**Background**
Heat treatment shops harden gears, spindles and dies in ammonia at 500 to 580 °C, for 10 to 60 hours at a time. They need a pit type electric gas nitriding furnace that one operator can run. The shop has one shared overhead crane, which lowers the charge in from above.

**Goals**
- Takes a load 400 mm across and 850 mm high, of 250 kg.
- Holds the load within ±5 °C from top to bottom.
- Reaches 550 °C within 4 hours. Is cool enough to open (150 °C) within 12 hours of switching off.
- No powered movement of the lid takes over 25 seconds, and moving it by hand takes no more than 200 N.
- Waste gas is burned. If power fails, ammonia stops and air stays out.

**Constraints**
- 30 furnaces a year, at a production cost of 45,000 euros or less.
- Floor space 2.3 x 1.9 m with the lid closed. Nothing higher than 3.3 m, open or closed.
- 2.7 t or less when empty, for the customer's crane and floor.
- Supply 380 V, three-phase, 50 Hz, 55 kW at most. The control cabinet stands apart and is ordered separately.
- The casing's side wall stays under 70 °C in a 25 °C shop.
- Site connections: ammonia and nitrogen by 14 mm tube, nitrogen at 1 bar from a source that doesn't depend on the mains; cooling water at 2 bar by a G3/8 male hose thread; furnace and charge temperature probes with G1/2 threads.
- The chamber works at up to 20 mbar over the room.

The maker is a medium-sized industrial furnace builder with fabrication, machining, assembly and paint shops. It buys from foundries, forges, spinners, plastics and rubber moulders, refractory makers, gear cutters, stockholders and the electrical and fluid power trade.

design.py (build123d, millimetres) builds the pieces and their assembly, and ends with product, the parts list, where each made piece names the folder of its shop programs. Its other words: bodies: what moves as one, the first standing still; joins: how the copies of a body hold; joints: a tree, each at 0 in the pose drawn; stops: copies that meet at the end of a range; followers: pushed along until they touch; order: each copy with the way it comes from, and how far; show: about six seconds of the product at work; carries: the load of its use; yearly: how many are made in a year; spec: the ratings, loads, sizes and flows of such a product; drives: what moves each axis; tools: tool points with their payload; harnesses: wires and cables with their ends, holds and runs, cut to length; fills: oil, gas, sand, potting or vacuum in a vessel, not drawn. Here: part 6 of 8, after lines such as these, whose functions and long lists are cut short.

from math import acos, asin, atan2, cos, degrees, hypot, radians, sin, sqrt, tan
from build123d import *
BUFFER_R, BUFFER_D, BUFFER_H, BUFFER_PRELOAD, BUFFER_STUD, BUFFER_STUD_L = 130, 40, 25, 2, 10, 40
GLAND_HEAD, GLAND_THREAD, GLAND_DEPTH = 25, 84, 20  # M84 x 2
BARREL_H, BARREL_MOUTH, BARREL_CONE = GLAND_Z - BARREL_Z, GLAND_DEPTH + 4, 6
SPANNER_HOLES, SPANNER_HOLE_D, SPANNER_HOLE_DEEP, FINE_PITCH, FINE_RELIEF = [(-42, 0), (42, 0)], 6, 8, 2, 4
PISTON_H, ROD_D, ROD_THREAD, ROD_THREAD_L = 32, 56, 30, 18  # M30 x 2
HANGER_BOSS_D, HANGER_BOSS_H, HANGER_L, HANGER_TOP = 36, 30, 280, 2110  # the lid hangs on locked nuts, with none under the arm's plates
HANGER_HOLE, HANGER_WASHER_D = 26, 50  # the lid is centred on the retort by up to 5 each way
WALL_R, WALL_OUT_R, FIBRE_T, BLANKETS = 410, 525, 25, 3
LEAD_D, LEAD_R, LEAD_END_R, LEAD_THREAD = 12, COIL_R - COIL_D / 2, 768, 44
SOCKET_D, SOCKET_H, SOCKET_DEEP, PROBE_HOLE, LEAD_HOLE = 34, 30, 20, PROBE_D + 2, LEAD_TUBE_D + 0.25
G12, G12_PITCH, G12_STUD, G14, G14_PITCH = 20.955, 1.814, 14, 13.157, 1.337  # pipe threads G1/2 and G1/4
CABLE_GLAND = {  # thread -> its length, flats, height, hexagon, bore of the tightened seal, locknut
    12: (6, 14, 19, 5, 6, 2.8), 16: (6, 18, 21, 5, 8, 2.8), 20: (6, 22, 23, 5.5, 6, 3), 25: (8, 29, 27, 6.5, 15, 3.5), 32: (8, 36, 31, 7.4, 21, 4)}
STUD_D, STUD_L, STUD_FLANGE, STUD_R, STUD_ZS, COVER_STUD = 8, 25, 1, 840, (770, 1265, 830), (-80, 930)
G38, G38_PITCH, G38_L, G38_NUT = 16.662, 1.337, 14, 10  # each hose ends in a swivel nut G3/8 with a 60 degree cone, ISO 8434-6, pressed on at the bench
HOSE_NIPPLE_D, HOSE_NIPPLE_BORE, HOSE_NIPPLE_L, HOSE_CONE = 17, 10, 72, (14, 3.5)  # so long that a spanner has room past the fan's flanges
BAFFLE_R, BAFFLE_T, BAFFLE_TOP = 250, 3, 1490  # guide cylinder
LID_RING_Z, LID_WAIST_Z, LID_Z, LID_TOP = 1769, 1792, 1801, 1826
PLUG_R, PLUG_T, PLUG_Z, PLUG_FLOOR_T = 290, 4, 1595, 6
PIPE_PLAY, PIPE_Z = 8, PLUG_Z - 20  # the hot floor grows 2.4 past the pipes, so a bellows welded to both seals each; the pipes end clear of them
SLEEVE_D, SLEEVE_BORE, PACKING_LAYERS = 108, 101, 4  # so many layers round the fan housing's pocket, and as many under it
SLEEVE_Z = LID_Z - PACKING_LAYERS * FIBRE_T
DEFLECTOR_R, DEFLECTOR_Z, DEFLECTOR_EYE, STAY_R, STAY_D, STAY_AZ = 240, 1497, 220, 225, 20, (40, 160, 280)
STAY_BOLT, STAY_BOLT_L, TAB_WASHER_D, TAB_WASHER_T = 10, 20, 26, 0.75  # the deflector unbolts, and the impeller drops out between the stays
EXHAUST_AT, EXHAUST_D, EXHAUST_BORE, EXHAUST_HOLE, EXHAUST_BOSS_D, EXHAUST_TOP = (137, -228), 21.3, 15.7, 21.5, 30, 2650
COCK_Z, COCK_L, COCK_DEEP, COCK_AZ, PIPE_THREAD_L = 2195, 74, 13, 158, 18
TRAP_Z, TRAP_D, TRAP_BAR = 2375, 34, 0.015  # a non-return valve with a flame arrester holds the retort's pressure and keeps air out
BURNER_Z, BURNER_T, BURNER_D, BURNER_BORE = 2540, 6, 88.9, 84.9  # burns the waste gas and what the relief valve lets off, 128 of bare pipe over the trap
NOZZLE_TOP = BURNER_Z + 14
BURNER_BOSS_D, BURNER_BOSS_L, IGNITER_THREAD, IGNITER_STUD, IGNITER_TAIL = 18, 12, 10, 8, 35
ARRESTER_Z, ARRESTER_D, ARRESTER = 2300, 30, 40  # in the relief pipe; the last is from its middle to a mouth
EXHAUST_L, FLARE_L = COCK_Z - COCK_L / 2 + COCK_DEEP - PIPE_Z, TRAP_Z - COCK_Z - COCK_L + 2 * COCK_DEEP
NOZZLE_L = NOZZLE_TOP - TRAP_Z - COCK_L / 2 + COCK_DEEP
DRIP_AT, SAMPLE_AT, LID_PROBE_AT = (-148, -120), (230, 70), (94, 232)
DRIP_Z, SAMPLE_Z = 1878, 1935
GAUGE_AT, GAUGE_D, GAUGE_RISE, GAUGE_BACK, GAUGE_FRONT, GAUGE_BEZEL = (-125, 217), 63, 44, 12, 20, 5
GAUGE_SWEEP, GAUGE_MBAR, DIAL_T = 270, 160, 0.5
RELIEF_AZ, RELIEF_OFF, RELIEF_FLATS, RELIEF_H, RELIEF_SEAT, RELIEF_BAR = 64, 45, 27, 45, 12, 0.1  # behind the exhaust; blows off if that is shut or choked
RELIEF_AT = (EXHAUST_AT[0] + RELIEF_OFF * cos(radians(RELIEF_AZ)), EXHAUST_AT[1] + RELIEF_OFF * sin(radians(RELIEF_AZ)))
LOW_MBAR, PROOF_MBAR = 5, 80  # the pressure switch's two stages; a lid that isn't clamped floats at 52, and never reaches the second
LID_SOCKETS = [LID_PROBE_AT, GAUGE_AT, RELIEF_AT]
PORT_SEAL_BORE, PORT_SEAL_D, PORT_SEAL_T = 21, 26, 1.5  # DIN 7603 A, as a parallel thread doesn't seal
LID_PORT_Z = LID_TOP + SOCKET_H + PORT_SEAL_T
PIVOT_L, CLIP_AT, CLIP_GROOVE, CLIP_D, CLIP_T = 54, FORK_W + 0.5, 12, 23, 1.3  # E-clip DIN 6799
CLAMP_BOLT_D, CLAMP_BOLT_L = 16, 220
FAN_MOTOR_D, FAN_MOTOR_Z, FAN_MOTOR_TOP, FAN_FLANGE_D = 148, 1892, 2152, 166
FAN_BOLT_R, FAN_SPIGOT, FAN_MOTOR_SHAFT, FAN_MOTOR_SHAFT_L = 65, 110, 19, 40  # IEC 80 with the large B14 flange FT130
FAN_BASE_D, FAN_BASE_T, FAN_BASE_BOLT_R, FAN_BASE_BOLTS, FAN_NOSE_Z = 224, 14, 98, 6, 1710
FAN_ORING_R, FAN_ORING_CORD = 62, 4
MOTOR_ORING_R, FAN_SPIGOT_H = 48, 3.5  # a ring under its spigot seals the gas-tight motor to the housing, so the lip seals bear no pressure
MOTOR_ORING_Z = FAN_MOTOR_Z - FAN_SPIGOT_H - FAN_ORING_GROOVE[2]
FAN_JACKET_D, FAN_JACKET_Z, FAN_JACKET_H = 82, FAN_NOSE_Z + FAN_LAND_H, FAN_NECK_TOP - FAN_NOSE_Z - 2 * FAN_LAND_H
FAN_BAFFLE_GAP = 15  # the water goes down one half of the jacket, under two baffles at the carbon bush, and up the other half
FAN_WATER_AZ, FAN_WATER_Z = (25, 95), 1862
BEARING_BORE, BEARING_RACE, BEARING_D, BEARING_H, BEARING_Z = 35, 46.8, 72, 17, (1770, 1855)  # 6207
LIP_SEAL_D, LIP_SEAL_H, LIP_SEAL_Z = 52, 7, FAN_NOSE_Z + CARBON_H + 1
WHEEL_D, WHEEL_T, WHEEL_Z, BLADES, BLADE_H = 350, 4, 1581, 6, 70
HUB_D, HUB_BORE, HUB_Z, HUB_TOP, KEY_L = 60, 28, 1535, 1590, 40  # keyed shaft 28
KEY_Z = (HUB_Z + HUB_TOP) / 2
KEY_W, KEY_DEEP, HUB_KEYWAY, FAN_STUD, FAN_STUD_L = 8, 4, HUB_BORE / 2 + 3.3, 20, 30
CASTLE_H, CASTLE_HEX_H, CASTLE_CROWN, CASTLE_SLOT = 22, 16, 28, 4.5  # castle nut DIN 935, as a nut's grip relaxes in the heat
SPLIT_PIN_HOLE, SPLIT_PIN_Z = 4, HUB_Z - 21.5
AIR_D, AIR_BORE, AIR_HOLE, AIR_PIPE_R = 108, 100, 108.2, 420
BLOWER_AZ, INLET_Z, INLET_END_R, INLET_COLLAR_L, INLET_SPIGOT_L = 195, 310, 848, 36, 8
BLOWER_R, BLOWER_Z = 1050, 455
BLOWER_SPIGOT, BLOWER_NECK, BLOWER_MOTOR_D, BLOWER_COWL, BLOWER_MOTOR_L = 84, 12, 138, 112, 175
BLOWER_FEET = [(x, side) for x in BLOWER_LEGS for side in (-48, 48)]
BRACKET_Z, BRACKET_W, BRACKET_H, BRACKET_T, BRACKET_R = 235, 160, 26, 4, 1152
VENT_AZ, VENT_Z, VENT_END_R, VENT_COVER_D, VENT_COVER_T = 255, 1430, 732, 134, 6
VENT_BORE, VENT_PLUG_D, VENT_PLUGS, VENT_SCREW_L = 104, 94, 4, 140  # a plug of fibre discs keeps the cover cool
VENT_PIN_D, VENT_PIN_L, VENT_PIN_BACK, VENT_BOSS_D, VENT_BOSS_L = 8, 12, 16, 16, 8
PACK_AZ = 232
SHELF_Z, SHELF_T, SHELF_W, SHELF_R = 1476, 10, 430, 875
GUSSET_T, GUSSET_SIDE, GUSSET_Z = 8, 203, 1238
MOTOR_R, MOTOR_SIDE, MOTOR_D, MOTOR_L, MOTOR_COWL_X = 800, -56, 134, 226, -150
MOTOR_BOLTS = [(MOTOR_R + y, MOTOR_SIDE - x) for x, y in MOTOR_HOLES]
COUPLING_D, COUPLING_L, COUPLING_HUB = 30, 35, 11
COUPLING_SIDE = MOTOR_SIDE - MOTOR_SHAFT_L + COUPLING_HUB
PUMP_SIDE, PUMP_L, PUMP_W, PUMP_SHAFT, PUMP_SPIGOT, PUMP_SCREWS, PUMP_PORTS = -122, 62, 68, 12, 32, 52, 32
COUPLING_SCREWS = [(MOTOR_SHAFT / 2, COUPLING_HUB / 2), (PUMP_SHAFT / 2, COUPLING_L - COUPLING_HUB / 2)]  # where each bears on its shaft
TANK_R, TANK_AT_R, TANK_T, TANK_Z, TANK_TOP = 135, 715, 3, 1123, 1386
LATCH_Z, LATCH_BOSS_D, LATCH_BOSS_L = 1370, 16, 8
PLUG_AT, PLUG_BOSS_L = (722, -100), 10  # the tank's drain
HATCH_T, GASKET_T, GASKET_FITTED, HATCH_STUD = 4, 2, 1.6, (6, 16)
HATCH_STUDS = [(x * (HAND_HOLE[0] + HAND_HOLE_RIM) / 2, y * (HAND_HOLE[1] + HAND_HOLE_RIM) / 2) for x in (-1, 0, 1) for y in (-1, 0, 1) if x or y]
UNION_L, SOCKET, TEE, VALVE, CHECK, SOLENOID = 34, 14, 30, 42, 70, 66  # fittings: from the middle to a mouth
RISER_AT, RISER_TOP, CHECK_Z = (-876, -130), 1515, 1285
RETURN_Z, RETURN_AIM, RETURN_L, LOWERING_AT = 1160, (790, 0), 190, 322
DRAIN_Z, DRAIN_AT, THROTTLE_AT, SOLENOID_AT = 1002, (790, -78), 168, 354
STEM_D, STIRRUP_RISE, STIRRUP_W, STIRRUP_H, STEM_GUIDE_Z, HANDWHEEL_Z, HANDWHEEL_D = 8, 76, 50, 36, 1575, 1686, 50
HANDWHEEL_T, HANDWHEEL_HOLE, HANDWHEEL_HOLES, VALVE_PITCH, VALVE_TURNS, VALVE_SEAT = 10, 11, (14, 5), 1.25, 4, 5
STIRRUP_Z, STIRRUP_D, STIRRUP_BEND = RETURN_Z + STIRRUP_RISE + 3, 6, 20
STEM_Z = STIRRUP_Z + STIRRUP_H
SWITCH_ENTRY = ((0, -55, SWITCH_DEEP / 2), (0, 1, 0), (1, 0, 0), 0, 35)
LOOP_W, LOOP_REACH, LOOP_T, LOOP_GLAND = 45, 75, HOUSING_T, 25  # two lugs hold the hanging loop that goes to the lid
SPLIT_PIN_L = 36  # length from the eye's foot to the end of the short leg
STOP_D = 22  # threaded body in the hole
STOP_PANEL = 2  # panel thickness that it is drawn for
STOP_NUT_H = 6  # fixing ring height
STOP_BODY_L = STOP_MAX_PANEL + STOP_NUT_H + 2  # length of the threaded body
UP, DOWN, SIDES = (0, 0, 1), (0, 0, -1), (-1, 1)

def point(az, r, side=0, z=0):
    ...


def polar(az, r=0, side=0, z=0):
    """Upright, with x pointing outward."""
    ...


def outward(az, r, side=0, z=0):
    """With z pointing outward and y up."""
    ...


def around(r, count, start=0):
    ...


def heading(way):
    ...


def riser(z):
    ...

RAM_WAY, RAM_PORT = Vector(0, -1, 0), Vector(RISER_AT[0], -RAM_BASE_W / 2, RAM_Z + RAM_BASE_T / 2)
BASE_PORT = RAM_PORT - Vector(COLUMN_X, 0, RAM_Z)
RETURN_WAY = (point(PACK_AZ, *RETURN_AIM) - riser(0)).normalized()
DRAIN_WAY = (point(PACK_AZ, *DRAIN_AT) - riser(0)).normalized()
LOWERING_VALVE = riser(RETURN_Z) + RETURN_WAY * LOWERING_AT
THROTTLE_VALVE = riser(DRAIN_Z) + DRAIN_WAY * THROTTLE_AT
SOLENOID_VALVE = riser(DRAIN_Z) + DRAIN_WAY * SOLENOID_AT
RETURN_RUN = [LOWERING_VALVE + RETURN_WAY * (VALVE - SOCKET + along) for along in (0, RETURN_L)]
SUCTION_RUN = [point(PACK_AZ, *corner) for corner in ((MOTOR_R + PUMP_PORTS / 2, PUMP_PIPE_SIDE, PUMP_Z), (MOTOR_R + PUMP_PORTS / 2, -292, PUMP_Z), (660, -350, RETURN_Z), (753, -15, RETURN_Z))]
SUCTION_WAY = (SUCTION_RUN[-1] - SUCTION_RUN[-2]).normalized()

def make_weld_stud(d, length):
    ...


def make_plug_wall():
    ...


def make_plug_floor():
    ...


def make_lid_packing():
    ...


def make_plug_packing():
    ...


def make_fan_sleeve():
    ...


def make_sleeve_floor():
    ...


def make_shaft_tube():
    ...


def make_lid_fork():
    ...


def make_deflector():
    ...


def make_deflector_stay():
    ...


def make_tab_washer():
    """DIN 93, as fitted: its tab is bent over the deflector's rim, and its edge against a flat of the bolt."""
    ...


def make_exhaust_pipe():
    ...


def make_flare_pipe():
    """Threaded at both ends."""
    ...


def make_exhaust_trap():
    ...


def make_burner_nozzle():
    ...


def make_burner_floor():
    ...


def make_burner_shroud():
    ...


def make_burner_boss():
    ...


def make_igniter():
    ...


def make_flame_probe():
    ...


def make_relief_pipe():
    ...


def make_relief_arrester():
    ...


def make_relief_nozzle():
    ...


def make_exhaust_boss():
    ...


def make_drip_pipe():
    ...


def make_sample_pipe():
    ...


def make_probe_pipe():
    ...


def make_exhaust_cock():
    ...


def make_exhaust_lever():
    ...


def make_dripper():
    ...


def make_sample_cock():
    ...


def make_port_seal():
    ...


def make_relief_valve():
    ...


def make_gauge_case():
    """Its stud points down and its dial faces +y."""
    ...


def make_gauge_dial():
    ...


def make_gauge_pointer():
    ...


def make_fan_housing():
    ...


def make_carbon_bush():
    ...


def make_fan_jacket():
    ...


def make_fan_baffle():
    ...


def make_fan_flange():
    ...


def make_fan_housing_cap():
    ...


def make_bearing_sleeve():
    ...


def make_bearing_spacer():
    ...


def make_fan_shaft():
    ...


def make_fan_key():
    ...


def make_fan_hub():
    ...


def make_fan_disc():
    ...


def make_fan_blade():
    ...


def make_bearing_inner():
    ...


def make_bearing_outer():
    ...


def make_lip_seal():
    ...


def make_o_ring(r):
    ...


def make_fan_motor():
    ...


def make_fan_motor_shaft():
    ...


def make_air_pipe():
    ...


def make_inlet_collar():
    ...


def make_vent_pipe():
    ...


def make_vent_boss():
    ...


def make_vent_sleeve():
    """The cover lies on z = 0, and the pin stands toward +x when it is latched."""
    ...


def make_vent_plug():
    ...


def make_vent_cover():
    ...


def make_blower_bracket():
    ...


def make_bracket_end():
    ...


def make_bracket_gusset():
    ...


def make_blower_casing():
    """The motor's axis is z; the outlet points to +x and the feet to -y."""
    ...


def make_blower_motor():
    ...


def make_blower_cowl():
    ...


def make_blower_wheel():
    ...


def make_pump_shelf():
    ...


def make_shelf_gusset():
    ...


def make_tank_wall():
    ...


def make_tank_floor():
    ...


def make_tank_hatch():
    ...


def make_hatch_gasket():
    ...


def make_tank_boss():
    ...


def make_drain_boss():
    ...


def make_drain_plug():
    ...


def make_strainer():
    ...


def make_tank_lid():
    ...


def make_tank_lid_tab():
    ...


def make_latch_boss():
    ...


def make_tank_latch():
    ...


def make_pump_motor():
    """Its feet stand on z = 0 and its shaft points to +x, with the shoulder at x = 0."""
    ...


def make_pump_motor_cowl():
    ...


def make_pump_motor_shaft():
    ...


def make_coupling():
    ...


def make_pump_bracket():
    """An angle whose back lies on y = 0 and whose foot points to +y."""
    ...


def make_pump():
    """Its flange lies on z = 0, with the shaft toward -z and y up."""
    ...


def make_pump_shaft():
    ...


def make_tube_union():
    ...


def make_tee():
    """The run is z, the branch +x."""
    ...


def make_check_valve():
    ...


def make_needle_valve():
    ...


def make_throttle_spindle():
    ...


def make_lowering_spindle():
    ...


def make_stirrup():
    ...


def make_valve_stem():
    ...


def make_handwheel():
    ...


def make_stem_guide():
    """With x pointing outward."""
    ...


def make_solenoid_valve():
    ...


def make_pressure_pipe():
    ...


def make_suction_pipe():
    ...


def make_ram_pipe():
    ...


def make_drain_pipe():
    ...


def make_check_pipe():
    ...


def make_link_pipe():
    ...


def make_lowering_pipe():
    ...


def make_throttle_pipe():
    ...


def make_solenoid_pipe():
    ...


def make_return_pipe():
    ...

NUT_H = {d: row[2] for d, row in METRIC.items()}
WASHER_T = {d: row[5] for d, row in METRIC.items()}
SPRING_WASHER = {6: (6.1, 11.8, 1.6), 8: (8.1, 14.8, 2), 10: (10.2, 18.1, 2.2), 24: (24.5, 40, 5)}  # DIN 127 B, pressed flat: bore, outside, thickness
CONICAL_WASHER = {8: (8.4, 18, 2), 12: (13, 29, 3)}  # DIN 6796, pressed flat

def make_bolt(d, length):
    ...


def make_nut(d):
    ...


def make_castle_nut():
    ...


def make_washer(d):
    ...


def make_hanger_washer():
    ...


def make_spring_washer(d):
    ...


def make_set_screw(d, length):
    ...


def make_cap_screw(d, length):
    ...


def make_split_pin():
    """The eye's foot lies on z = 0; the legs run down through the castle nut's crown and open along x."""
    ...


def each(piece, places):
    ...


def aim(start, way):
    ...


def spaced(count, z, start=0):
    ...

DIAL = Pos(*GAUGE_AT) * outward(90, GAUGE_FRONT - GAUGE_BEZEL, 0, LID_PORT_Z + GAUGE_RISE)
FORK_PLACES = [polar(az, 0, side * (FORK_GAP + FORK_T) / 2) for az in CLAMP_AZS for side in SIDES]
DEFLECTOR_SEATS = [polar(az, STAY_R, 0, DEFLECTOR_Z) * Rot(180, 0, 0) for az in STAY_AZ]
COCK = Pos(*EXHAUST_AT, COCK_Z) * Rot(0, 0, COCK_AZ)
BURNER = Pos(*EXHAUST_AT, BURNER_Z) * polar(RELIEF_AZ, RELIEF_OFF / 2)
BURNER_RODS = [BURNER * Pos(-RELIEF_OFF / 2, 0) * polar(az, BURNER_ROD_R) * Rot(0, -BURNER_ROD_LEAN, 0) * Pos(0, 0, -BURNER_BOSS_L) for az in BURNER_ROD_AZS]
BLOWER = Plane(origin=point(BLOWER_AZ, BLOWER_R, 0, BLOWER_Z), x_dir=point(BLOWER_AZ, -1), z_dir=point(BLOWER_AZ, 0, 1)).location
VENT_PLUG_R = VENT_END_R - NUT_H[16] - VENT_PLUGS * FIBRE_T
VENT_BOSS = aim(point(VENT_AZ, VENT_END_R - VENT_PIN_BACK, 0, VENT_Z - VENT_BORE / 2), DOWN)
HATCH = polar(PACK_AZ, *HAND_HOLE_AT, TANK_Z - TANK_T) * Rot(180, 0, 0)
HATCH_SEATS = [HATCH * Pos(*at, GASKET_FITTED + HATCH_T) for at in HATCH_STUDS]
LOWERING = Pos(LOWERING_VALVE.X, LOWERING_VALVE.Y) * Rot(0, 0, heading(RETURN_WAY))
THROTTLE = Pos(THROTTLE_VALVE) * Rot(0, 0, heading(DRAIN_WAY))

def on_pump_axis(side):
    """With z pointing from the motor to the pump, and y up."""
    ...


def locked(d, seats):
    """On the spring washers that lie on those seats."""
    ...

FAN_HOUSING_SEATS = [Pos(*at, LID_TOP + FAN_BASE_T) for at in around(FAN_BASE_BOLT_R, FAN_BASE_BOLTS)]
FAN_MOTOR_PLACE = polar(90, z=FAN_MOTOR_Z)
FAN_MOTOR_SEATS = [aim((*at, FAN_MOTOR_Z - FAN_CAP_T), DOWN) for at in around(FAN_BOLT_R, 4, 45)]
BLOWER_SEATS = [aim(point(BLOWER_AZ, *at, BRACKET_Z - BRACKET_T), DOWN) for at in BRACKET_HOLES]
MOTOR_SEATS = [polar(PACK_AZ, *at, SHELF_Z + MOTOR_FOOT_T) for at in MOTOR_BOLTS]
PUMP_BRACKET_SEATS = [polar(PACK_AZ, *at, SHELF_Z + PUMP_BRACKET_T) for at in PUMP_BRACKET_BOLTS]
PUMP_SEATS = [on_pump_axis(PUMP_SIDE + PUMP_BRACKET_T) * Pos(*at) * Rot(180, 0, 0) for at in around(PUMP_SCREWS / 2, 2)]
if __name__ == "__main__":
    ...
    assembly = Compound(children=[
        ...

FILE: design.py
        Pos(0, 0, PLUG_Z + PLUG_FLOOR_T) * make_plug_wall(),  # Plug wall-1
        Pos(0, 0, PLUG_Z) * make_plug_floor(),  # Plug floor-1
        *each(make_lid_packing(), [Pos(0, 0, LID_Z - FIBRE_T * (k + 1)) for k in range(PACKING_LAYERS)]),  # Lid packing
        *each(make_plug_packing(), [Pos(0, 0, SLEEVE_Z - FIBRE_T * (k + 1)) for k in range(PACKING_LAYERS)]),  # Plug packing
        Pos(0, 0, SLEEVE_Z) * make_fan_sleeve(),  # Fan sleeve-1
        Pos(0, 0, SLEEVE_Z) * make_sleeve_floor(),  # Sleeve floor-1
        Pos(0, 0, PLUG_Z) * make_shaft_tube(),  # Shaft tube-1
        *each(make_lid_fork(), FORK_PLACES),  # Lid fork
        Pos(0, 0, DEFLECTOR_Z) * make_deflector(),  # Deflector-1
        *each(make_deflector_stay(), [polar(az, STAY_R, 0, DEFLECTOR_Z + BAFFLE_T) for az in STAY_AZ]),  # Deflector stay
        *each(make_tab_washer(), DEFLECTOR_SEATS),  # Deflector tab washer
        *each(make_bolt(STAY_BOLT, STAY_BOLT_L), [seat * Pos(0, 0, TAB_WASHER_T) for seat in DEFLECTOR_SEATS]),  # Deflector bolt
        Pos(*EXHAUST_AT, PIPE_Z) * make_exhaust_pipe(),  # Exhaust pipe-1
        Pos(*EXHAUST_AT, LID_TOP) * make_exhaust_boss(),  # Exhaust boss-1
        COCK * make_exhaust_cock(),  # Exhaust cock-1
        COCK * make_exhaust_lever(),  # Exhaust lever-1
        Pos(*EXHAUST_AT, COCK_Z + COCK_L / 2 - COCK_DEEP) * make_flare_pipe(),  # Flare pipe-1
        Pos(*EXHAUST_AT, TRAP_Z) * make_exhaust_trap(),  # Exhaust trap-1
        aim((*EXHAUST_AT, NOZZLE_TOP), DOWN) * make_burner_nozzle(),  # Burner nozzle-1
        BURNER * make_burner_floor(),  # Burner floor-1
        BURNER * Pos(0, 0, BURNER_T) * make_burner_shroud(),  # Burner shroud-1
        *each(make_burner_boss(), BURNER_RODS),  # Burner boss
        BURNER_RODS[0] * make_igniter(),  # Igniter-1
        BURNER_RODS[1] * make_flame_probe(),  # Flame probe-1
        Pos(*RELIEF_AT, LID_PORT_Z + RELIEF_H) * make_relief_pipe(),  # Relief pipe-1
        Pos(*RELIEF_AT, ARRESTER_Z) * make_relief_arrester(),  # Relief arrester-1
        Pos(*RELIEF_AT, ARRESTER_Z + ARRESTER - SOCKET) * make_relief_nozzle(),  # Relief nozzle-1
        Pos(*DRIP_AT, PIPE_Z) * make_drip_pipe(),  # Drip pipe-1
        Pos(*DRIP_AT, DRIP_Z) * make_dripper(),  # Dripper-1
        Pos(*SAMPLE_AT, PIPE_Z) * make_sample_pipe(),  # Sample pipe-1
        Pos(*SAMPLE_AT, SAMPLE_Z) * make_sample_cock(),  # Sample cock-1
        *each(make_probe_pipe(), [Pos(*at, PIPE_Z) for at in LID_SOCKETS]),  # Probe pipe
        *each(make_port_seal(), [Pos(*at, LID_TOP + SOCKET_H) for at in LID_SOCKETS]),  # Port seal
        Pos(*GAUGE_AT, LID_PORT_Z) * make_gauge_case(),  # Gauge case-1
        DIAL * make_gauge_dial(),  # Gauge dial-1
        DIAL * Pos(0, 0, DIAL_T) * Rot(0, 0, GAUGE_SWEEP / 2) * make_gauge_pointer(),  # Gauge pointer-1
        Pos(*RELIEF_AT, LID_PORT_Z) * make_relief_valve(),  # Relief valve-1

        Pos() * make_fan_housing(),  # Fan housing-1
        *each(make_fan_baffle(), [polar(sum(FAN_WATER_AZ) / 2 + half, z=FAN_JACKET_Z + FAN_BAFFLE_GAP) for half in (0, 180)]),  # Fan baffle
        Pos() * make_fan_jacket(),  # Fan jacket-1
        Pos(0, 0, LID_TOP) * make_fan_flange(),  # Fan flange-1
        Pos() * make_fan_housing_cap(),  # Fan housing cap-1
        Pos(0, 0, LID_TOP - 0.3 * FAN_ORING_CORD) * make_o_ring(FAN_ORING_R),  # Fan O-ring-1
        Pos(0, 0, MOTOR_ORING_Z + FAN_ORING_CORD / 2) * make_o_ring(MOTOR_ORING_R),  # Motor O-ring-1
        *each(make_spring_washer(10), FAN_HOUSING_SEATS),  # Fan housing lock washer
        *each(make_bolt(10, 30), locked(10, FAN_HOUSING_SEATS)),  # Fan housing bolt
        *each(make_lip_seal(), [aim((0, 0, LIP_SEAL_Z + LIP_SEAL_H * k), DOWN) for k in (2, 1)]),  # Lip seal
        Pos(0, 0, FAN_NOSE_Z) * make_carbon_bush(),  # Carbon bush-1
        *each(make_bearing_inner(), [Pos(0, 0, z) for z in BEARING_Z]),  # Bearing inner
        *each(make_bearing_outer(), [Pos(0, 0, z) for z in BEARING_Z]),  # Bearing outer
        Pos(0, 0, BEARING_Z[0] + BEARING_H) * make_bearing_sleeve(),  # Bearing sleeve-1
        Pos(0, 0, BEARING_Z[1] + BEARING_H) * make_bearing_spacer(),  # Bearing spacer-1
        Pos() * make_fan_shaft(),  # Fan shaft-1
        outward(0, HUB_BORE / 2 - 4, 0, KEY_Z) * make_fan_key(),  # Fan key-1
        Pos(0, 0, HUB_Z) * make_fan_hub(),  # Fan hub-1
        Pos(0, 0, WHEEL_Z) * make_fan_disc(),  # Fan disc-1
        *each(make_fan_blade(), spaced(BLADES, WHEEL_Z, 30)),  # Fan blade
        aim((0, 0, HUB_Z), DOWN) * make_washer(FAN_STUD),  # Fan washer-1
        aim((0, 0, HUB_Z - WASHER_T[FAN_STUD]), DOWN) * make_castle_nut(),  # Fan nut-1
        outward(0, CASTLE_CROWN / 2, 0, SPLIT_PIN_Z) * make_split_pin(),  # Fan split pin-1
        FAN_MOTOR_PLACE * make_fan_motor(),  # Fan motor-1
        Pos(0, 0, FAN_MOTOR_Z) * make_fan_motor_shaft(),  # Fan motor shaft-1
        *each(make_spring_washer(8), FAN_MOTOR_SEATS),  # Fan motor lock washer
        *each(make_bolt(8, 25), locked(8, FAN_MOTOR_SEATS)),  # Fan motor bolt

        outward(BLOWER_AZ, AIR_PIPE_R, 0, INLET_Z) * make_air_pipe(),  # Air pipe-1
        outward(BLOWER_AZ, INLET_END_R, 0, INLET_Z) * make_inlet_collar(),  # Inlet collar-1
        outward(VENT_AZ, AIR_PIPE_R, 0, VENT_Z) * make_vent_pipe(),  # Vent pipe-1
        *each(make_vent_plug(), [outward(VENT_AZ, VENT_PLUG_R + k * FIBRE_T, 0, VENT_Z) for k in range(VENT_PLUGS)]),  # Vent plug
        outward(VENT_AZ, VENT_PLUG_R - WASHER_T[16], 0, VENT_Z) * make_hanger_washer(),  # Vent washer-1
        outward(VENT_AZ, VENT_END_R, 0, VENT_Z) * make_vent_cover(),  # Vent cover-1
        outward(VENT_AZ, VENT_END_R, 0, VENT_Z) * Rot(0, 0, -90) * make_vent_sleeve(),  # Vent sleeve-1
        VENT_BOSS * make_vent_boss(),  # Vent boss-1
        VENT_BOSS * Pos(0, 0, VENT_BOSS_L) * make_bolt(VENT_PIN_D, VENT_PIN_L),  # Vent pin-1
        outward(VENT_AZ, VENT_PLUG_R - WASHER_T[16], 0, VENT_Z) * Rot(180, 0, 0) * make_bolt(16, VENT_SCREW_L),  # Vent screw-1
        *each(make_nut(16), [outward(VENT_AZ, VENT_END_R + off, 0, VENT_Z) for off in (-NUT_H[16], VENT_COVER_T)]),  # Vent nut
        polar(BLOWER_AZ, z=BRACKET_Z) * make_blower_bracket(),  # Blower bracket-1
        polar(BLOWER_AZ, BRACKET_R, 0, BRACKET_Z) * make_bracket_end(),  # Bracket end-1
        polar(BLOWER_AZ) * make_bracket_gusset(),  # Bracket gusset-1
        BLOWER * make_blower_casing(),  # Blower casing-1
        BLOWER * make_blower_motor(),  # Blower motor-1
        BLOWER * Pos(0, 0, BLOWER_COWL) * make_blower_cowl(),  # Blower cowl-1
        BLOWER * make_blower_wheel(),  # Blower wheel-1
        *each(make_bolt(8, 25), [polar(BLOWER_AZ, BLOWER_R - x, side, BRACKET_Z + 8) for x, side in BLOWER_FEET]),  # Blower bolt
        *each(make_spring_washer(8), BLOWER_SEATS),  # Blower lock washer
        *each(make_nut(8), locked(8, BLOWER_SEATS)),  # Blower nut

        polar(PACK_AZ, z=SHELF_Z) * make_pump_shelf(),  # Pump shelf-1
        *each(make_shelf_gusset(), [polar(PACK_AZ, 0, side * GUSSET_SIDE) for side in SIDES]),  # Shelf gusset
        polar(PACK_AZ) * make_tank_wall(),  # Tank wall-1
        polar(PACK_AZ, z=TANK_Z) * make_tank_floor(),  # Tank floor-1
        polar(PACK_AZ, *DRAIN_AT, TANK_Z) * make_tank_boss(),  # Tank boss-1
        polar(PACK_AZ, *PLUG_AT, TANK_Z - TANK_T - PLUG_BOSS_L) * make_drain_boss(),  # Drain boss-1
        aim(point(PACK_AZ, *PLUG_AT, TANK_Z - TANK_T - PLUG_BOSS_L), DOWN) * make_drain_plug(),  # Drain plug-1

        aim(SUCTION_RUN[-1], SUCTION_WAY) * make_strainer(),  # Strainer-1
        *each(make_weld_stud(*HATCH_STUD), [HATCH * Pos(*at) for at in HATCH_STUDS]),  # Hatch stud
        HATCH * make_hatch_gasket(),  # Hatch gasket-1
        HATCH * Pos(0, 0, GASKET_FITTED) * make_tank_hatch(),  # Tank hatch-1
        *each(make_spring_washer(6), HATCH_SEATS),  # Hatch lock washer
        *each(make_nut(6), locked(6, HATCH_SEATS)),  # Hatch nut
        polar(PACK_AZ, z=TANK_TOP) * make_tank_lid(),  # Tank lid-1
        outward(PACK_AZ, TANK_AT_R + TANK_R, 0, LATCH_Z) * make_latch_boss(),  # Latch boss-1
        outward(PACK_AZ, TANK_AT_R + TANK_R + LATCH_BOSS_L, 0, LATCH_Z) * make_tank_lid_tab(),  # Tank lid tab-1
        outward(PACK_AZ, TANK_AT_R + TANK_R + LATCH_BOSS_L + TANK_T, 0, LATCH_Z) * Rot(0, 0, 22) * make_tank_latch(),  # Tank latch-1
        polar(PACK_AZ, MOTOR_R, MOTOR_SIDE, SHELF_Z) * Rot(0, 0, -90) * make_pump_motor(),  # Pump motor-1
        on_pump_axis(MOTOR_SIDE - MOTOR_COWL_X) * Rot(0, 180, 0) * make_pump_motor_cowl(),  # Pump motor cowl-1
        on_pump_axis(MOTOR_SIDE) * make_pump_motor_shaft(),  # Pump motor shaft-1
        *each(make_bolt(6, 30), [aim(point(PACK_AZ, *at, SHELF_Z - SHELF_T), DOWN) for at in MOTOR_BOLTS]),  # Motor bolt
        *each(make_spring_washer(6), MOTOR_SEATS),  # Motor lock washer
        *each(make_nut(6), locked(6, MOTOR_SEATS)),  # Motor nut
        on_pump_axis(COUPLING_SIDE) * make_coupling(),  # Coupling-1
        *each(make_set_screw(4, 8), [on_pump_axis(COUPLING_SIDE) * outward(90, r + 8, 0, z) for r, z in COUPLING_SCREWS]),  # Coupling screw
        polar(PACK_AZ, MOTOR_R, PUMP_SIDE, SHELF_Z) * make_pump_bracket(),  # Pump bracket-1
        *each(make_spring_washer(8), PUMP_BRACKET_SEATS),  # Pump bracket lock washer
        *each(make_bolt(8, 20), locked(8, PUMP_BRACKET_SEATS)),  # Pump bracket bolt
        on_pump_axis(PUMP_SIDE) * make_pump(),  # Pump-1
        on_pump_axis(PUMP_SIDE) * make_pump_shaft(),  # Pump shaft-1
        *each(make_spring_washer(6), PUMP_SEATS),  # Pump lock washer
        *each(make_cap_screw(6, 20), locked(6, PUMP_SEATS)),  # Pump screw
        *each(make_tube_union(), [on_pump_axis(PUMP_SIDE - PUMP_L) * Pos(*at) for at in around(PUMP_PORTS / 2, 2)]),  # Tube union
        aim(RAM_PORT, RAM_WAY) * make_tube_union(),  # Ram union-1
        *each(make_tee(), [Pos(riser(z)) * Rot(0, 0, heading(way)) for z, way in ((DRAIN_Z, DRAIN_WAY), (RETURN_Z, RETURN_WAY))]),  # Oil tee
        Pos(riser(CHECK_Z)) * make_check_valve(),  # Check valve-1
        THROTTLE * make_needle_valve(),  # Throttle valve-1
        THROTTLE * Pos(0, 0, VALVE_TURNS / 2 * VALVE_PITCH) * make_throttle_spindle(),  # Throttle spindle-1
        LOWERING * Pos(0, 0, RETURN_Z) * make_needle_valve(),  # Lowering valve-1
        LOWERING * Pos(0, 0, RETURN_Z) * make_lowering_spindle(),  # Lowering spindle-1
        LOWERING * Pos(0, 0, STIRRUP_Z) * make_stirrup(),  # Stirrup-1
        LOWERING * Pos(0, 0, STEM_Z) * make_valve_stem(),  # Valve stem-1
        LOWERING * Pos(0, 0, HANDWHEEL_Z) * make_handwheel(),  # Handwheel-1
        Pos(LOWERING_VALVE.X, LOWERING_VALVE.Y, STEM_GUIDE_Z) * Rot(0, 0, heading(LOWERING_VALVE)) * make_stem_guide(),  # Stem guide-1
        Pos(SOLENOID_VALVE) * Rot(0, 0, heading(DRAIN_WAY)) * make_solenoid_valve(),  # Solenoid valve-1
        Pos() * make_pressure_pipe(),  # Pressure pipe-1
        Pos() * make_suction_pipe(),  # Suction pipe-1
        Pos() * make_ram_pipe(),  # Ram pipe-1
        Pos() * make_drain_pipe(),  # Drain pipe-1
        Pos(riser(RETURN_Z + TEE - SOCKET)) * make_check_pipe(),  # Check pipe-1
        Pos(riser(DRAIN_Z + TEE - SOCKET)) * make_link_pipe(),  # Link pipe-1
        aim(riser(RETURN_Z) + RETURN_WAY * (TEE - SOCKET), RETURN_WAY) * make_lowering_pipe(),  # Lowering pipe-1
        aim(riser(DRAIN_Z) + DRAIN_WAY * (TEE - SOCKET), DRAIN_WAY) * make_throttle_pipe(),  # Throttle pipe-1
        aim(THROTTLE_VALVE + DRAIN_WAY * (VALVE - SOCKET), DRAIN_WAY) * make_solenoid_pipe(),  # Solenoid pipe-1
        aim(RETURN_RUN[0], RETURN_WAY) * make_return_pipe(),  # Return pipe-1
    ])


# The product: pieces

BLUE, BLACK, GREY, BRIGHT = "#0a5a92 paint", "#1c1b1a paint", "#8f8c89 paint", "stainless"
S235, S355, SS304, SS316, SS310 = "mild steel S235", "structural steel S355", "stainless steel 304", "stainless steel 316", "stainless steel 310"


def made(material, finish, *names):
    return {name: {"folder": name.lower().replace(" ", "_"), "material": material, "finish": finish} for name in names}


def unit(sold_as, material, finish, grams, *threads):
    return {"bought": sold_as, "material": material, "finish": finish, "grams": grams, **({"threads": list(threads)} if threads else {})}


def thread(male, d, pitch, z0, z1, at=(0, 0)):
    return {"male": male, "d": d, "pitch": pitch, "from": [*at, z0], "to": [*at, z1]}


G12_MALE = thread(True, G12, G12_PITCH, 0, -G12_STUD)
COCK_THREADS = [thread(False, G12, G12_PITCH, side * COCK_L / 2, side * (COCK_L / 2 - COCK_DEEP)) for side in SIDES]
FAN_MOTOR = "gas-tight furnace fan motor, frame 80, 0.75 kW, 1400 rpm, 380 V"
PUMP_MOTOR = "foot motor 71 B3, side terminal box, 0.37 kW, 1370 rpm, 380 V"
PUMP = "gear pump 4 cm3, 5 l/min, with relief valve set to 16 bar"
BLOWER_UNIT = "cast centrifugal blower with motor, 0.37 kW, 2800 rpm, 380 V, 500 m3/h at 1200 Pa"
SWITCH = "limit switch 31 wide, roller plunger, 1 NC with positive opening, 1 NO, 240 V 3 A"
STOP_UNIT = "emergency stop button 22 mm, 40 mm head, twist release, 2 NC"
STATION_UNIT = "control station with terminals: emergency stop 2 NC, raise and lower, 24 V 3 A, IP65"
THRUST = "thrust ball bearing 51108, 40 x 60 x 13"
COCK_UNIT = "stainless ball valve G1/2, female, lever, DN 15, graphite seats and packing, 450 C"
GAUGE = f"stainless capsule pressure gauge {GAUGE_D}, 0 to {GAUGE_MBAR} mbar, G1/2 below"
THROTTLE_UNIT = "needle valve for tube 14, handwheel, 160 bar"
LOWERING_UNIT = "needle valve for tube 14, T-bar, 160 bar"

PIECES = {
    **made(S235, BLUE, "Bottom plate", "Shell", "Shell flange", "Housing side", "Housing mast side", "Housing end", "Housing roof", "Housing frame", "Housing cover",
           "Rail post", "Conduit", "Tie bridge", "Loop lug", "Mast plate", "Mast web", "Mast rib", "Ram shelf", "Ram gusset", "Switch post", "Vent cover",
           "Ram pad", "Collar pad", "Buffer lug", "Switch stay", "Switch plate", "Tank hatch",
           "Blower bracket", "Bracket end", "Bracket gusset", "Pump shelf", "Shelf gusset", "Tank wall", "Tank floor", "Tank boss", "Drain boss", "Tank lid", "Tank lid tab", "Latch boss"),
    **made(S235, BLACK, "Base ring", "Long joist", "Short joist", "Long skid", "Short skid", "Rim", "Top plate", "Retort peg", "Lifting lug", "Inlet collar", "Pump bracket",
           "Handwheel", "Stem guide", "Ram base", "Station bracket", "Deck conduit", "Water bracket", "Stop web", "Stop block"),
    **made(S235, GREY, "Arm cheek", "Arm yoke", "Arm bulkhead", "Arm top", "Hanger bridge", "Hanger lug", "Handle", "Button bracket", "Cable duct"),
    **made(SS304, "#1d3640 paint", "Air pipe"),  # both air pipes reach the hot face, and are painted outside the shell only
    **made(SS304, BLUE, "Vent pipe", "Vent boss"),
    "Arm tie bridge": made(S235, GREY, "Tie bridge")["Tie bridge"],
    "Arm loop lug": made(S235, GREY, "Loop lug")["Loop lug"],
    **made(S355, "steel", "Column"),
    **made(S355, BLACK, "Ram barrel", "Stirrup", "Valve stem", "Stop ring", "Stop eye"),
    **made("ductile iron", BLACK, "Lower collar", "Upper collar", "Ram gland"),
    **made("bronze CuSn12", "bronze", "Collar bush"),
    **made("cast iron", "cast iron", "Piston"),
    **made("steel C45", "chrome", "Piston rod"),
    **made("rubber NBR", "black rubber", "Hatch gasket"),
    **made("steel C45", "zinc steel", "Clamp nut"),
    **made("alloy steel 42CrMo4", "zinc steel", "Pivot pin"),
    **made("firebrick", "#d9c9a3 ceramic", "Floor tile", "Inner floor brick", "Outer floor brick", "Wall brick", "Closer brick", "Shelf brick", "Lead brick", "Probe brick", "Crown brick"),
    **made("ceramic fibre board", "white", "Crown pad", "Fibre blanket", "Middle blanket", "Outer blanket", "Lid packing", "Plug packing", "Lead packing"),
    **made("ceramic fibre board", "white", "Vent plug"),
    **made("graphite", "#2b2b2d ceramic", "Carbon bush"),
    **made("kanthal FeCrAl", "steel", "Heater coil"),
    **made("ceramic Al2O3", "white ceramic", "Lead tube"),
    **made("copper", "copper", "Star bar", "Pressure pipe", "Suction pipe", "Ram pipe", "Drain pipe", "Check pipe", "Link pipe", "Lowering pipe", "Throttle pipe", "Solenoid pipe", "Return pipe"),
    **made(SS316, BRIGHT, "Retort tube", "Retort dish", "Retort flange", "Retort bracket", "Guide cylinder", "Lid ring", "Plug wall", "Plug floor", "Fan sleeve", "Sleeve floor", "Shaft tube",
           "Deflector", "Deflector stay", "Gas pipe", "Gas nipple", "Purge pipe", "Exhaust pipe", "Flare pipe", "Drip pipe", "Sample pipe", "Probe pipe",
           "Guide rib", "Burner nozzle", "Burner floor", "Burner shroud", "Burner boss", "Relief pipe", "Relief nozzle", "Water pipe", "Channel cover"),
    **made(SS304, BRIGHT, "Jacket wall", "Jacket floor", "Jacket baffle", "Hose nipple", "Hose union", "Water lug", "Retort eye", "Earth tab", "Pivot lug", "Lid plate", "Lid baffle", "Lid fork", "Hanger boss", "Exhaust boss",
           "Probe socket", "Probe sleeve", "Fan housing", "Fan baffle", "Fan jacket", "Fan flange", "Fan housing cap", "Bearing sleeve", "Bearing spacer", "Vent sleeve", "Groove guard"),
    **made(SS310, BRIGHT, "Lead rod", "Basket floor", "Basket wall", "Fan shaft", "Fan hub", "Fan disc", "Fan blade"),
    # The two 6207 are sealed and greased for life; the outer piece holds the balls
    **{name: {"bought": size} for name, size in {
        "Top plate bolt": "ISO4017 M12x25", "Cover screw": "ISO4017 M6x10", "Switch screw": "ISO4762 M4x35", "Collar bolt": "ISO4017 M12x50", "Ram bolt": "ISO4017 M12x55",
        "Hanger rod": f"ROD M16x{HANGER_L}", "Hanger nut": "ISO4032 M16", "Button screw": "ISO4762 M4x35", "Terminal washer": "ISO7089 M12",
        "Terminal nut": "ISO4032 M12", "Pin clip": f"DIN6799 {CLIP_GROOVE}", "Fan housing bolt": "ISO4017 M10x30", "Fan motor bolt": "ISO4017 M8x25",
        "Blower bolt": "ISO4017 M8x25", "Blower nut": "ISO4032 M8", "Motor bolt": "ISO4017 M6x30", "Motor nut": "ISO4032 M6", "Pump bracket bolt": "ISO4017 M8x20",
        "Pump screw": "ISO4762 M6x20", "Bearing inner": "BEARING 6207", "Bearing outer": "BEARING 6207", "Rail screw": "ISO7380 M5x8", "Earth washer": "ISO7089 M8",
        "Earth nut": "ISO4032 M8", "Piston set screw": "ISO4026 M6x16", "Coupling screw": "ISO4026 M4x8", "Station screw": "ISO4762 M4x40", "Buffer nut": "ISO4032 M10",
        "Switch plate bolt": "ISO4017 M6x25", "Switch plate washer": "ISO7089 M6", "Switch plate nut": "ISO4032 M6", "Hatch nut": "ISO4032 M6"}.items()},
    "Vent screw": {"bought": f"ISO4017 M16x{VENT_SCREW_L}", "material": SS304, "finish": BLUE},
    "Vent nut": {"bought": "ISO4032 M16", "material": SS304, "finish": BLUE},
    "Vent pin": {"bought": f"ISO4017 M{VENT_PIN_D}x{VENT_PIN_L}", "material": SS304, "finish": BRIGHT},
    "Deflector bolt": {"bought": f"ISO4017 M{STAY_BOLT}x{STAY_BOLT_L}", "material": SS310, "finish": BRIGHT},
    "Deflector tab washer": unit("tab washer M10, DIN 93, stainless A4", SS316, BRIGHT, 3.2) | {"set": True},
    "Vent washer": unit(f"large washer M16, ISO 7093, 17 x {HANGER_WASHER_D} x 3, stainless", SS304, BRIGHT, 41),
    "Fan washer": {"bought": "ISO7089 M20", "material": SS310, "finish": BRIGHT},
    "Fan nut": unit("castle nut M20, DIN 935, heat-resistant stainless", SS310, BRIGHT, 70, thread(False, FAN_STUD, 2.5, 0, CASTLE_H)),
    "Fan split pin": unit(f"opened split pin ISO1234 {SPLIT_PIN_HOLE} x {SPLIT_PIN_L}, stainless A4", SS316, BRIGHT, 4) | {"set": True},
    "Hanger washer": unit(f"large washer M16, ISO 7093, 17 x {HANGER_WASHER_D} x 3", "steel", "zinc steel", 41),
    "Fan key": unit("parallel key DIN6885 A 8 x 7 x 40, stainless", SS316, BRIGHT, 17),
    "Backfill": unit("expanded vermiculite, loose, 600 litres", "vermiculite", "#b39b6b ceramic", 57000),  # granules, drawn as they settle
    **{name: unit("air-setting refractory mortar, 1300 C, spread 2 thick", "fireclay mortar", "#b9ad94 ceramic", grams) for name, grams in (("Floor bed", 4070), ("Wall bed", 1220))},
    "Lid seal": unit("endless D-section vacuum cord 22 x 24, bore 646, silicone", "silicone", "black rubber", 1200),
    **{name: {"bought": f"ORING {2 * r - FAN_ORING_CORD}x{FAN_ORING_CORD}", "material": "rubber EPDM", "finish": "black rubber"} for name, r in (("Fan O-ring", FAN_ORING_R), ("Motor O-ring", MOTOR_ORING_R))},
    "Lip seal": unit("dry-running rotary shaft seal 35 x 52 x 7, carbon-filled PTFE lip in an EPDM jacket, to 12 m/s", "rubber EPDM", "black rubber", 17),
    "Piston seal": unit("hydraulic piston cup seal 80 x 65 x 10, polyurethane, 400 bar", "rubber PU", "blue", 16),
    "Wiper": unit("press-in rod wiper 56 x 64 x 5, NBR", "rubber NBR", "black rubber", 8),
    "Thrust race": unit(THRUST, "bearing steel 100Cr6", "ground steel", 46),
    "Thrust balls": unit(THRUST, "bearing steel 100Cr6", "bright steel", 30),
    "Thrust washer": unit(THRUST, "bearing steel 100Cr6", "ground steel", 44),
    "Grease nipple": unit("grease nipple M6, DIN 71412 A, straight", "steel", "zinc steel", 3, thread(True, 6, 1, 0, -5.5)),
    "Swing buffer": unit(f"rubber stop buffer {BUFFER_D} x {BUFFER_H}, 70 Shore A, stud M{BUFFER_STUD} x {BUFFER_STUD_L}", "rubber NR", "black rubber", 75, thread(True, BUFFER_STUD, 1.5, 0, -BUFFER_STUD_L)),
    "Swing bolt": unit("swing eye bolt DIN444 LB M16 x 220, threaded up to the eye, class 8.8", "steel", "steel", 370, thread(True, 16, 2, 24, CLAMP_BOLT_L)),
    "Thermocouple": unit("temperature probe K, 8 x 400, G1/2, head, 1100 C", "stainless steel", BRIGHT, 520, G12_MALE),
    "Lid thermocouple": unit("temperature probe K, 8 x 350, G1/2, head, 1100 C", "stainless steel", BRIGHT, 500, G12_MALE),
    "Limit switch": unit(SWITCH, "zinc", "grey paint", 95, {"male": False, "d": 20, "pitch": 1.5, "from": SWITCH_ENTRY[0], "to": Vector(SWITCH_ENTRY[0]) + (0, 9, 0)}),
    "Switch plunger": unit(SWITCH, "stainless steel", "steel", 13),
    "Button box": unit("push-button station, raise and lower, 24 V 3 A, IP65", "aluminium", "light grey paint", 180),
    "Emergency stop body": unit(STOP_UNIT, "PA6", "black plastic", 14, thread(True, STOP_D, 1.5, -STOP_BODY_L, -0.5)),
    "Emergency stop head": unit(STOP_UNIT, "PA6", "red plastic", 14),
    "Emergency stop nut": unit(STOP_UNIT, "PA6", "grey plastic", 4, thread(False, STOP_D, 1.5, -STOP_PANEL - STOP_NUT_H, -STOP_PANEL)),
    "Emergency stop contacts": unit(STOP_UNIT, "PA6", "grey plastic", 28),
    "Emergency stop disc": unit("yellow backing disc 60 for a 22 mm hole", "PVC", "yellow plastic", 3),
    "Handle plug": unit("ribbed plug for tube 32 x 3", "PA6", "black plastic", 9),
    "Handle cap": unit("push-in blanking cap for a 12 hole", "PA6", "black plastic", 0.8),
    "Conduit bush": unit("push-in end bush for conduit 16 x 1.5", "PA6", "black plastic", 0.6),
    "Gas tee": unit("stainless compression tee for tube 14", SS316, BRIGHT, 160),
    "Gas valve": unit("stainless ammonia solenoid valve 2/2 for tube 14, shut at rest, 24 V 8 W", SS316, BRIGHT, 450),
    "Nitrogen valve": unit("stainless nitrogen solenoid valve 2/2 for tube 14, open at rest, orifice for 3 m3/h at 1 bar, 24 V 8 W", SS316, BRIGHT, 450),
    "Pressure switch": unit(f"stainless two-stage diaphragm pressure switch for ammonia, tube 14, closes over {LOW_MBAR} and over {PROOF_MBAR} mbar, 24 V 1 A", SS316, BRIGHT, 340),
    "Nitrogen flow switch": unit("nitrogen flow and pressure switch for tube 14, two outputs: over 2.5 m3/h and over 0.8 bar, 24 V 2 W", SS316, BRIGHT, 300),
    "Relief arrester": unit("stainless in-line flame arrester for hydrogen, for tube 14, all metal, 450 C", SS316, BRIGHT, 220),
    "Lid breather": unit("sintered stainless breather G1/4", SS316, BRIGHT, 18, thread(True, G14, G14_PITCH, 0, -9)),
    "Pipe bellows": unit("formed bellows of alloy 625, 60 long, with 316 weld ends for tube 14", SS316, BRIGHT, 45),
    "Exhaust bellows": unit("formed bellows of alloy 625, 60 long, with 316 weld ends for pipe 21.3", SS316, BRIGHT, 60),
    "Flow switch": unit("stainless water flow switch, tube 14 to hose 13, closes over 3 l/min, 24 V 1 A", SS316, BRIGHT, 280),
    "Station box": unit(STATION_UNIT, "PC", "yellow plastic", 650),
    "Station stop head": unit(STATION_UNIT, "PA6", "red plastic", 14),
    "Deck conduit bush": unit("push-in end bush for conduit 20 x 2", "PA6", "black plastic", 0.8),
    "Purge valve": unit("stainless non-return valve, tube 14 to hose 13, for nitrogen", SS316, BRIGHT, 80),
    "Exhaust cock": unit(COCK_UNIT, SS316, BRIGHT, 240, *COCK_THREADS),
    "Exhaust lever": unit(COCK_UNIT, SS316, BRIGHT, 60),
    "Dripper": unit("two-headed stainless sight-feed dripper for tube 14", SS304, BRIGHT, 520),
    "Sample cock": unit("stainless sampling cock, tube 14 to hose 10", SS316, BRIGHT, 130),
    "Relief valve": unit(f"stainless in-line relief valve G1/2 to tube 14, lapped metal seat, 450 C, opens at {1000 * RELIEF_BAR:g} mbar", SS316, BRIGHT, 190, G12_MALE),
    "Exhaust trap": unit(f"stainless non-return valve with flame arrester for hydrogen, G1/2 female, weighted poppet on a lapped metal seat, 450 C, opens at {1000 * TRAP_BAR:g} mbar", SS316, BRIGHT, 280, *COCK_THREADS),
    "Igniter": unit("silicon nitride hot-surface igniter M10 x 1, for continuous duty, 24 V 50 W", SS304, BRIGHT, 35, thread(True, IGNITER_THREAD, 1, 0, IGNITER_STUD)),
    "Flame probe": unit("temperature probe K, 3 x 100, M10x1, cable, 1100 C", "stainless steel", BRIGHT, 35, thread(True, IGNITER_THREAD, 1, 0, IGNITER_STUD)),
    "Port seal": unit(f"soft iron sealing washer DIN 7603 A, {PORT_SEAL_BORE} x {PORT_SEAL_D} x {PORT_SEAL_T}", "mild steel", "steel", 2),
    "Gauge case": unit(GAUGE, SS316, BRIGHT, 210, G12_MALE),
    "Gauge dial": unit(GAUGE, "aluminium", "white paint", 3.5),
    "Gauge pointer": unit(GAUGE, "aluminium", "black paint", 0.1),
    "Fan motor": unit(FAN_MOTOR, "steel", GREY, 13000, *[thread(False, 8, 1.25, 0, 13, at) for at in around(FAN_BOLT_R, 4, 45)]),
    "Fan motor shaft": unit(FAN_MOTOR, "steel C45", "steel", 3100),
    "Blower casing": unit(BLOWER_UNIT, "aluminium", "#5d666b paint", 5000),
    "Blower motor": unit(BLOWER_UNIT, "aluminium", "#5d666b paint", 4600),
    "Blower cowl": unit(BLOWER_UNIT, "mild steel", "#a9a9a9 paint", 300),
    "Blower wheel": unit(BLOWER_UNIT, "aluminium", "aluminium", 1100),
    "Pump motor": unit(PUMP_MOTOR, "aluminium", "#4d5c62 paint", 3800),
    "Pump motor cowl": unit(PUMP_MOTOR, "mild steel", "#4d5c62 paint", 300),
    "Pump motor shaft": unit(PUMP_MOTOR, "steel C45", "steel", 2050),
    "Coupling": unit("jaw coupling 14, 30 x 35, bores 14 and 12, keyed, 12.5 N m", "steel", "blackened steel", 130,
                     *[{"male": False, "d": 4, "pitch": 0.7, "from": (0, COUPLING_D / 2, z), "to": (0, r, z)} for r, z in COUPLING_SCREWS]),
    "Pump": unit(PUMP, "cast iron", "#4d5c62 paint", 1900, *[thread(False, 6, 1, 0, 14, at) for at in around(PUMP_SCREWS / 2, 2)],
                 *[thread(False, G14, G14_PITCH, PUMP_L, PUMP_L - 13, at) for at in around(PUMP_PORTS / 2, 2)]),
    "Pump shaft": unit(PUMP, "steel", "steel", 55),
    "Tube union": unit("compression stud union G1/4 for tube 14", "steel", "blackened steel", 70, thread(True, G14, G14_PITCH, 0, -9)),
    "Ram union": unit("compression stud union G1/4 for tube 14, with a 2.5 mm orifice", "steel", "blackened steel", 72, thread(True, G14, G14_PITCH, 0, -9)),
    "Oil tee": unit("compression tee for tube 14, 160 bar", "steel", "blackened steel", 160),
    "Check valve": unit("in-line check valve for tube 14, 160 bar", "steel", "blackened steel", 420),
    "Throttle valve": unit(THROTTLE_UNIT, "steel", "blackened steel", 330, thread(False, STEM_D, VALVE_PITCH, 18, 36)),
    "Throttle spindle": unit(THROTTLE_UNIT, "steel", "blackened steel", 70, thread(True, STEM_D, VALVE_PITCH, 10, 38)),
    "Lowering valve": unit(LOWERING_UNIT, "steel", "blackened steel", 330, thread(False, STEM_D, VALVE_PITCH, 18, 36)),
    "Lowering spindle": unit(LOWERING_UNIT, "mild steel", "blackened steel", 45, thread(True, STEM_D, VALVE_PITCH, 10, 38)),
    "Solenoid valve": unit("in-line hydraulic solenoid poppet valve 2/2 for tube 14, shut at rest, 24 V 18 W", "steel", "black paint", 1200),
    "Tank latch": unit("lever screw M6 x 10, 62 long", "zinc", BLUE, 55, thread(True, 6, 1, 0, -10)),
    "Drain plug": unit("screw plug G1/4, DIN 908, with NBR seal", "steel", "zinc steel", 15, thread(True, G14, G14_PITCH, 0, -12)),
    "Strainer": unit("suction strainer for tube 14, 125 um, 10 l/min", "steel", "zinc steel", 90),
    "Hose fitting": unit("stainless press fitting for hose 10 x 16, straight, swivel nut G3/8 with 60 degree cone", SS316, BRIGHT, 65, thread(False, G38, G38_PITCH, -G38_NUT, 2)),
    "Hose elbow": unit("stainless press fitting for hose 10 x 16, 90 degrees, swivel nut G3/8 with 60 degree cone", SS316, BRIGHT, 90, thread(False, G38, G38_PITCH, -G38_NUT, 2)),
    "Hatch stud": unit("weld stud M6 x 16, ISO 13918 PT, steel 4.8, copper plated", S235, "copper plated steel", 3, thread(True, 6, 1, 2, HATCH_STUD[1])),
    "Terminal rail": unit("top-hat rail 35 x 7.5, EN 60715, 1000 long", "galvanised steel DX51D", "zinc steel", 350),
    "Power terminal": unit("rail terminal 10 mm2 57 A", "PA6-GF30 V0", "light grey plastic", 14.3),
    "Power earth terminal": unit("earth rail terminal 10 mm2", "PA6-GF30 V0", "green plastic", 24),
    "Control terminal": unit("rail terminal 2.5 mm2 24 A", "PA6-GF30 V0", "light grey plastic", 7.3),
    "Earth terminal": unit("earth rail terminal 2.5 mm2", "PA6-GF30 V0", "green plastic", 10),
    "Probe terminal": unit("rail terminal 2.5 mm2 for type K compensating leads", "PA6-GF30 V0", "light grey plastic", 7.3),
    "End stop": unit("screw end clamp for rail 35, 6 wide", "PA6-GF30 V0", "dark grey plastic", 7),
    **{name: unit(f"brass cable gland M{d} x 1.5, cable {cable} mm, IP68", "brass", "nickel-plated", grams, thread(True, d, 1.5, 0, -CABLE_GLAND[d][0]))
       for name, d, cable, grams in (("Signal gland", 12, "3 to 6.5", 14), ("Cable gland", 16, "5 to 9", 25), ("Switch gland", 20, "5 to 9", 40), ("Station gland", 20, "7 to 13", 40),
                                     ("Control gland", 25, "10 to 17", 72), ("Loop gland", LOOP_GLAND, "13 to 18", 72), ("Supply gland", 32, "14 to 21", 130))},
    **{name: unit(f"brass locknut M{d} x 1.5", "brass", "nickel-plated", grams, thread(False, d, 1.5, 0, -CABLE_GLAND[d][-1]))
       for name, d, grams in (("Signal gland nut", 12, 1.8), ("Cable gland nut", 16, 2.5), ("Station gland nut", 20, 4), ("Control gland nut", 25, 8), ("Loop gland nut", LOOP_GLAND, 8), ("Supply gland nut", 32, 12))},
    "Grommet": unit("rubber grommet for a 20 mm hole, 20 x 15, 3 mm panel", "rubber", "black rubber", 2.17) | {"flexible": True},
    "Earth stud": unit("weld stud M8 x 25, ISO 13918 PT, steel 4.8, copper plated", S235, "copper plated steel", 8.14, thread(True, STUD_D, 1.25, 2, STUD_L)),
    **{f"{name} lock washer": unit("spring lock washer M{}, DIN 127 B, {} x {} x {}".format(d, *SPRING_WASHER[d]), "spring steel", "zinc steel", grams)
       for d, grams, names in ((6, 0.8, ["Motor", "Pump", "Hatch"]), (8, 1.6, ["Fan motor", "Blower", "Pump bracket"]), (10, 2.5, ["Fan housing"])) for name in names},
    **{name: unit("conical washer M{}, DIN 6796, {} x {} x {}".format(d, *CONICAL_WASHER[d]), "spring steel", "zinc steel", grams)
       for name, d, grams in (("Earth lock washer", STUD_D, 3.1), ("Terminal lock washer", LEAD_D, 12.4))},
}
PIECES["Probe socket"]["threads"] = [thread(False, G12, G12_PITCH, SOCKET_H, SOCKET_H - 17)]
PIECES["Ram base"]["threads"] = [{"male": False, "d": G14, "pitch": G14_PITCH, "from": BASE_PORT, "to": BASE_PORT - RAM_WAY * 12}]
PIECES["Ram barrel"]["threads"] = [thread(False, GLAND_THREAD, FINE_PITCH, BARREL_H, BARREL_H - GLAND_DEPTH)]
PIECES["Ram gland"]["threads"] = [thread(True, GLAND_THREAD, FINE_PITCH, -FINE_RELIEF, -GLAND_DEPTH)]
PIECES["Piston"]["threads"] = [thread(False, ROD_THREAD, FINE_PITCH, 0, -ROD_THREAD_L - 1)]
PIECES["Piston rod"]["threads"] = [thread(True, ROD_THREAD, FINE_PITCH, -FINE_RELIEF, -ROD_THREAD_L)]
PIECES["Exhaust pipe"]["threads"] = [thread(True, G12, G12_PITCH, EXHAUST_L, EXHAUST_L - 15)]
PIECES["Flare pipe"]["threads"] = [thread(True, G12, G12_PITCH, FLARE_L, FLARE_L - 15), thread(True, G12, G12_PITCH, 0, 15)]
PIECES["Burner nozzle"]["threads"] = [thread(True, G12, G12_PITCH, NOZZLE_L, NOZZLE_L - 15)]
PIECES["Lead rod"]["threads"] = [thread(True, LEAD_D, 1.75, LEAD_END_R - LEAD_R, LEAD_END_R - LEAD_R - LEAD_THREAD)]
PIECES["Heater coil"]["flexible"] = True  # an open spiral 4.8 m long, of springy wire
PIECES["Hose nipple"]["threads"] = [thread(True, G38, G38_PITCH, HOSE_NIPPLE_L, HOSE_NIPPLE_L - G38_L + 2)]
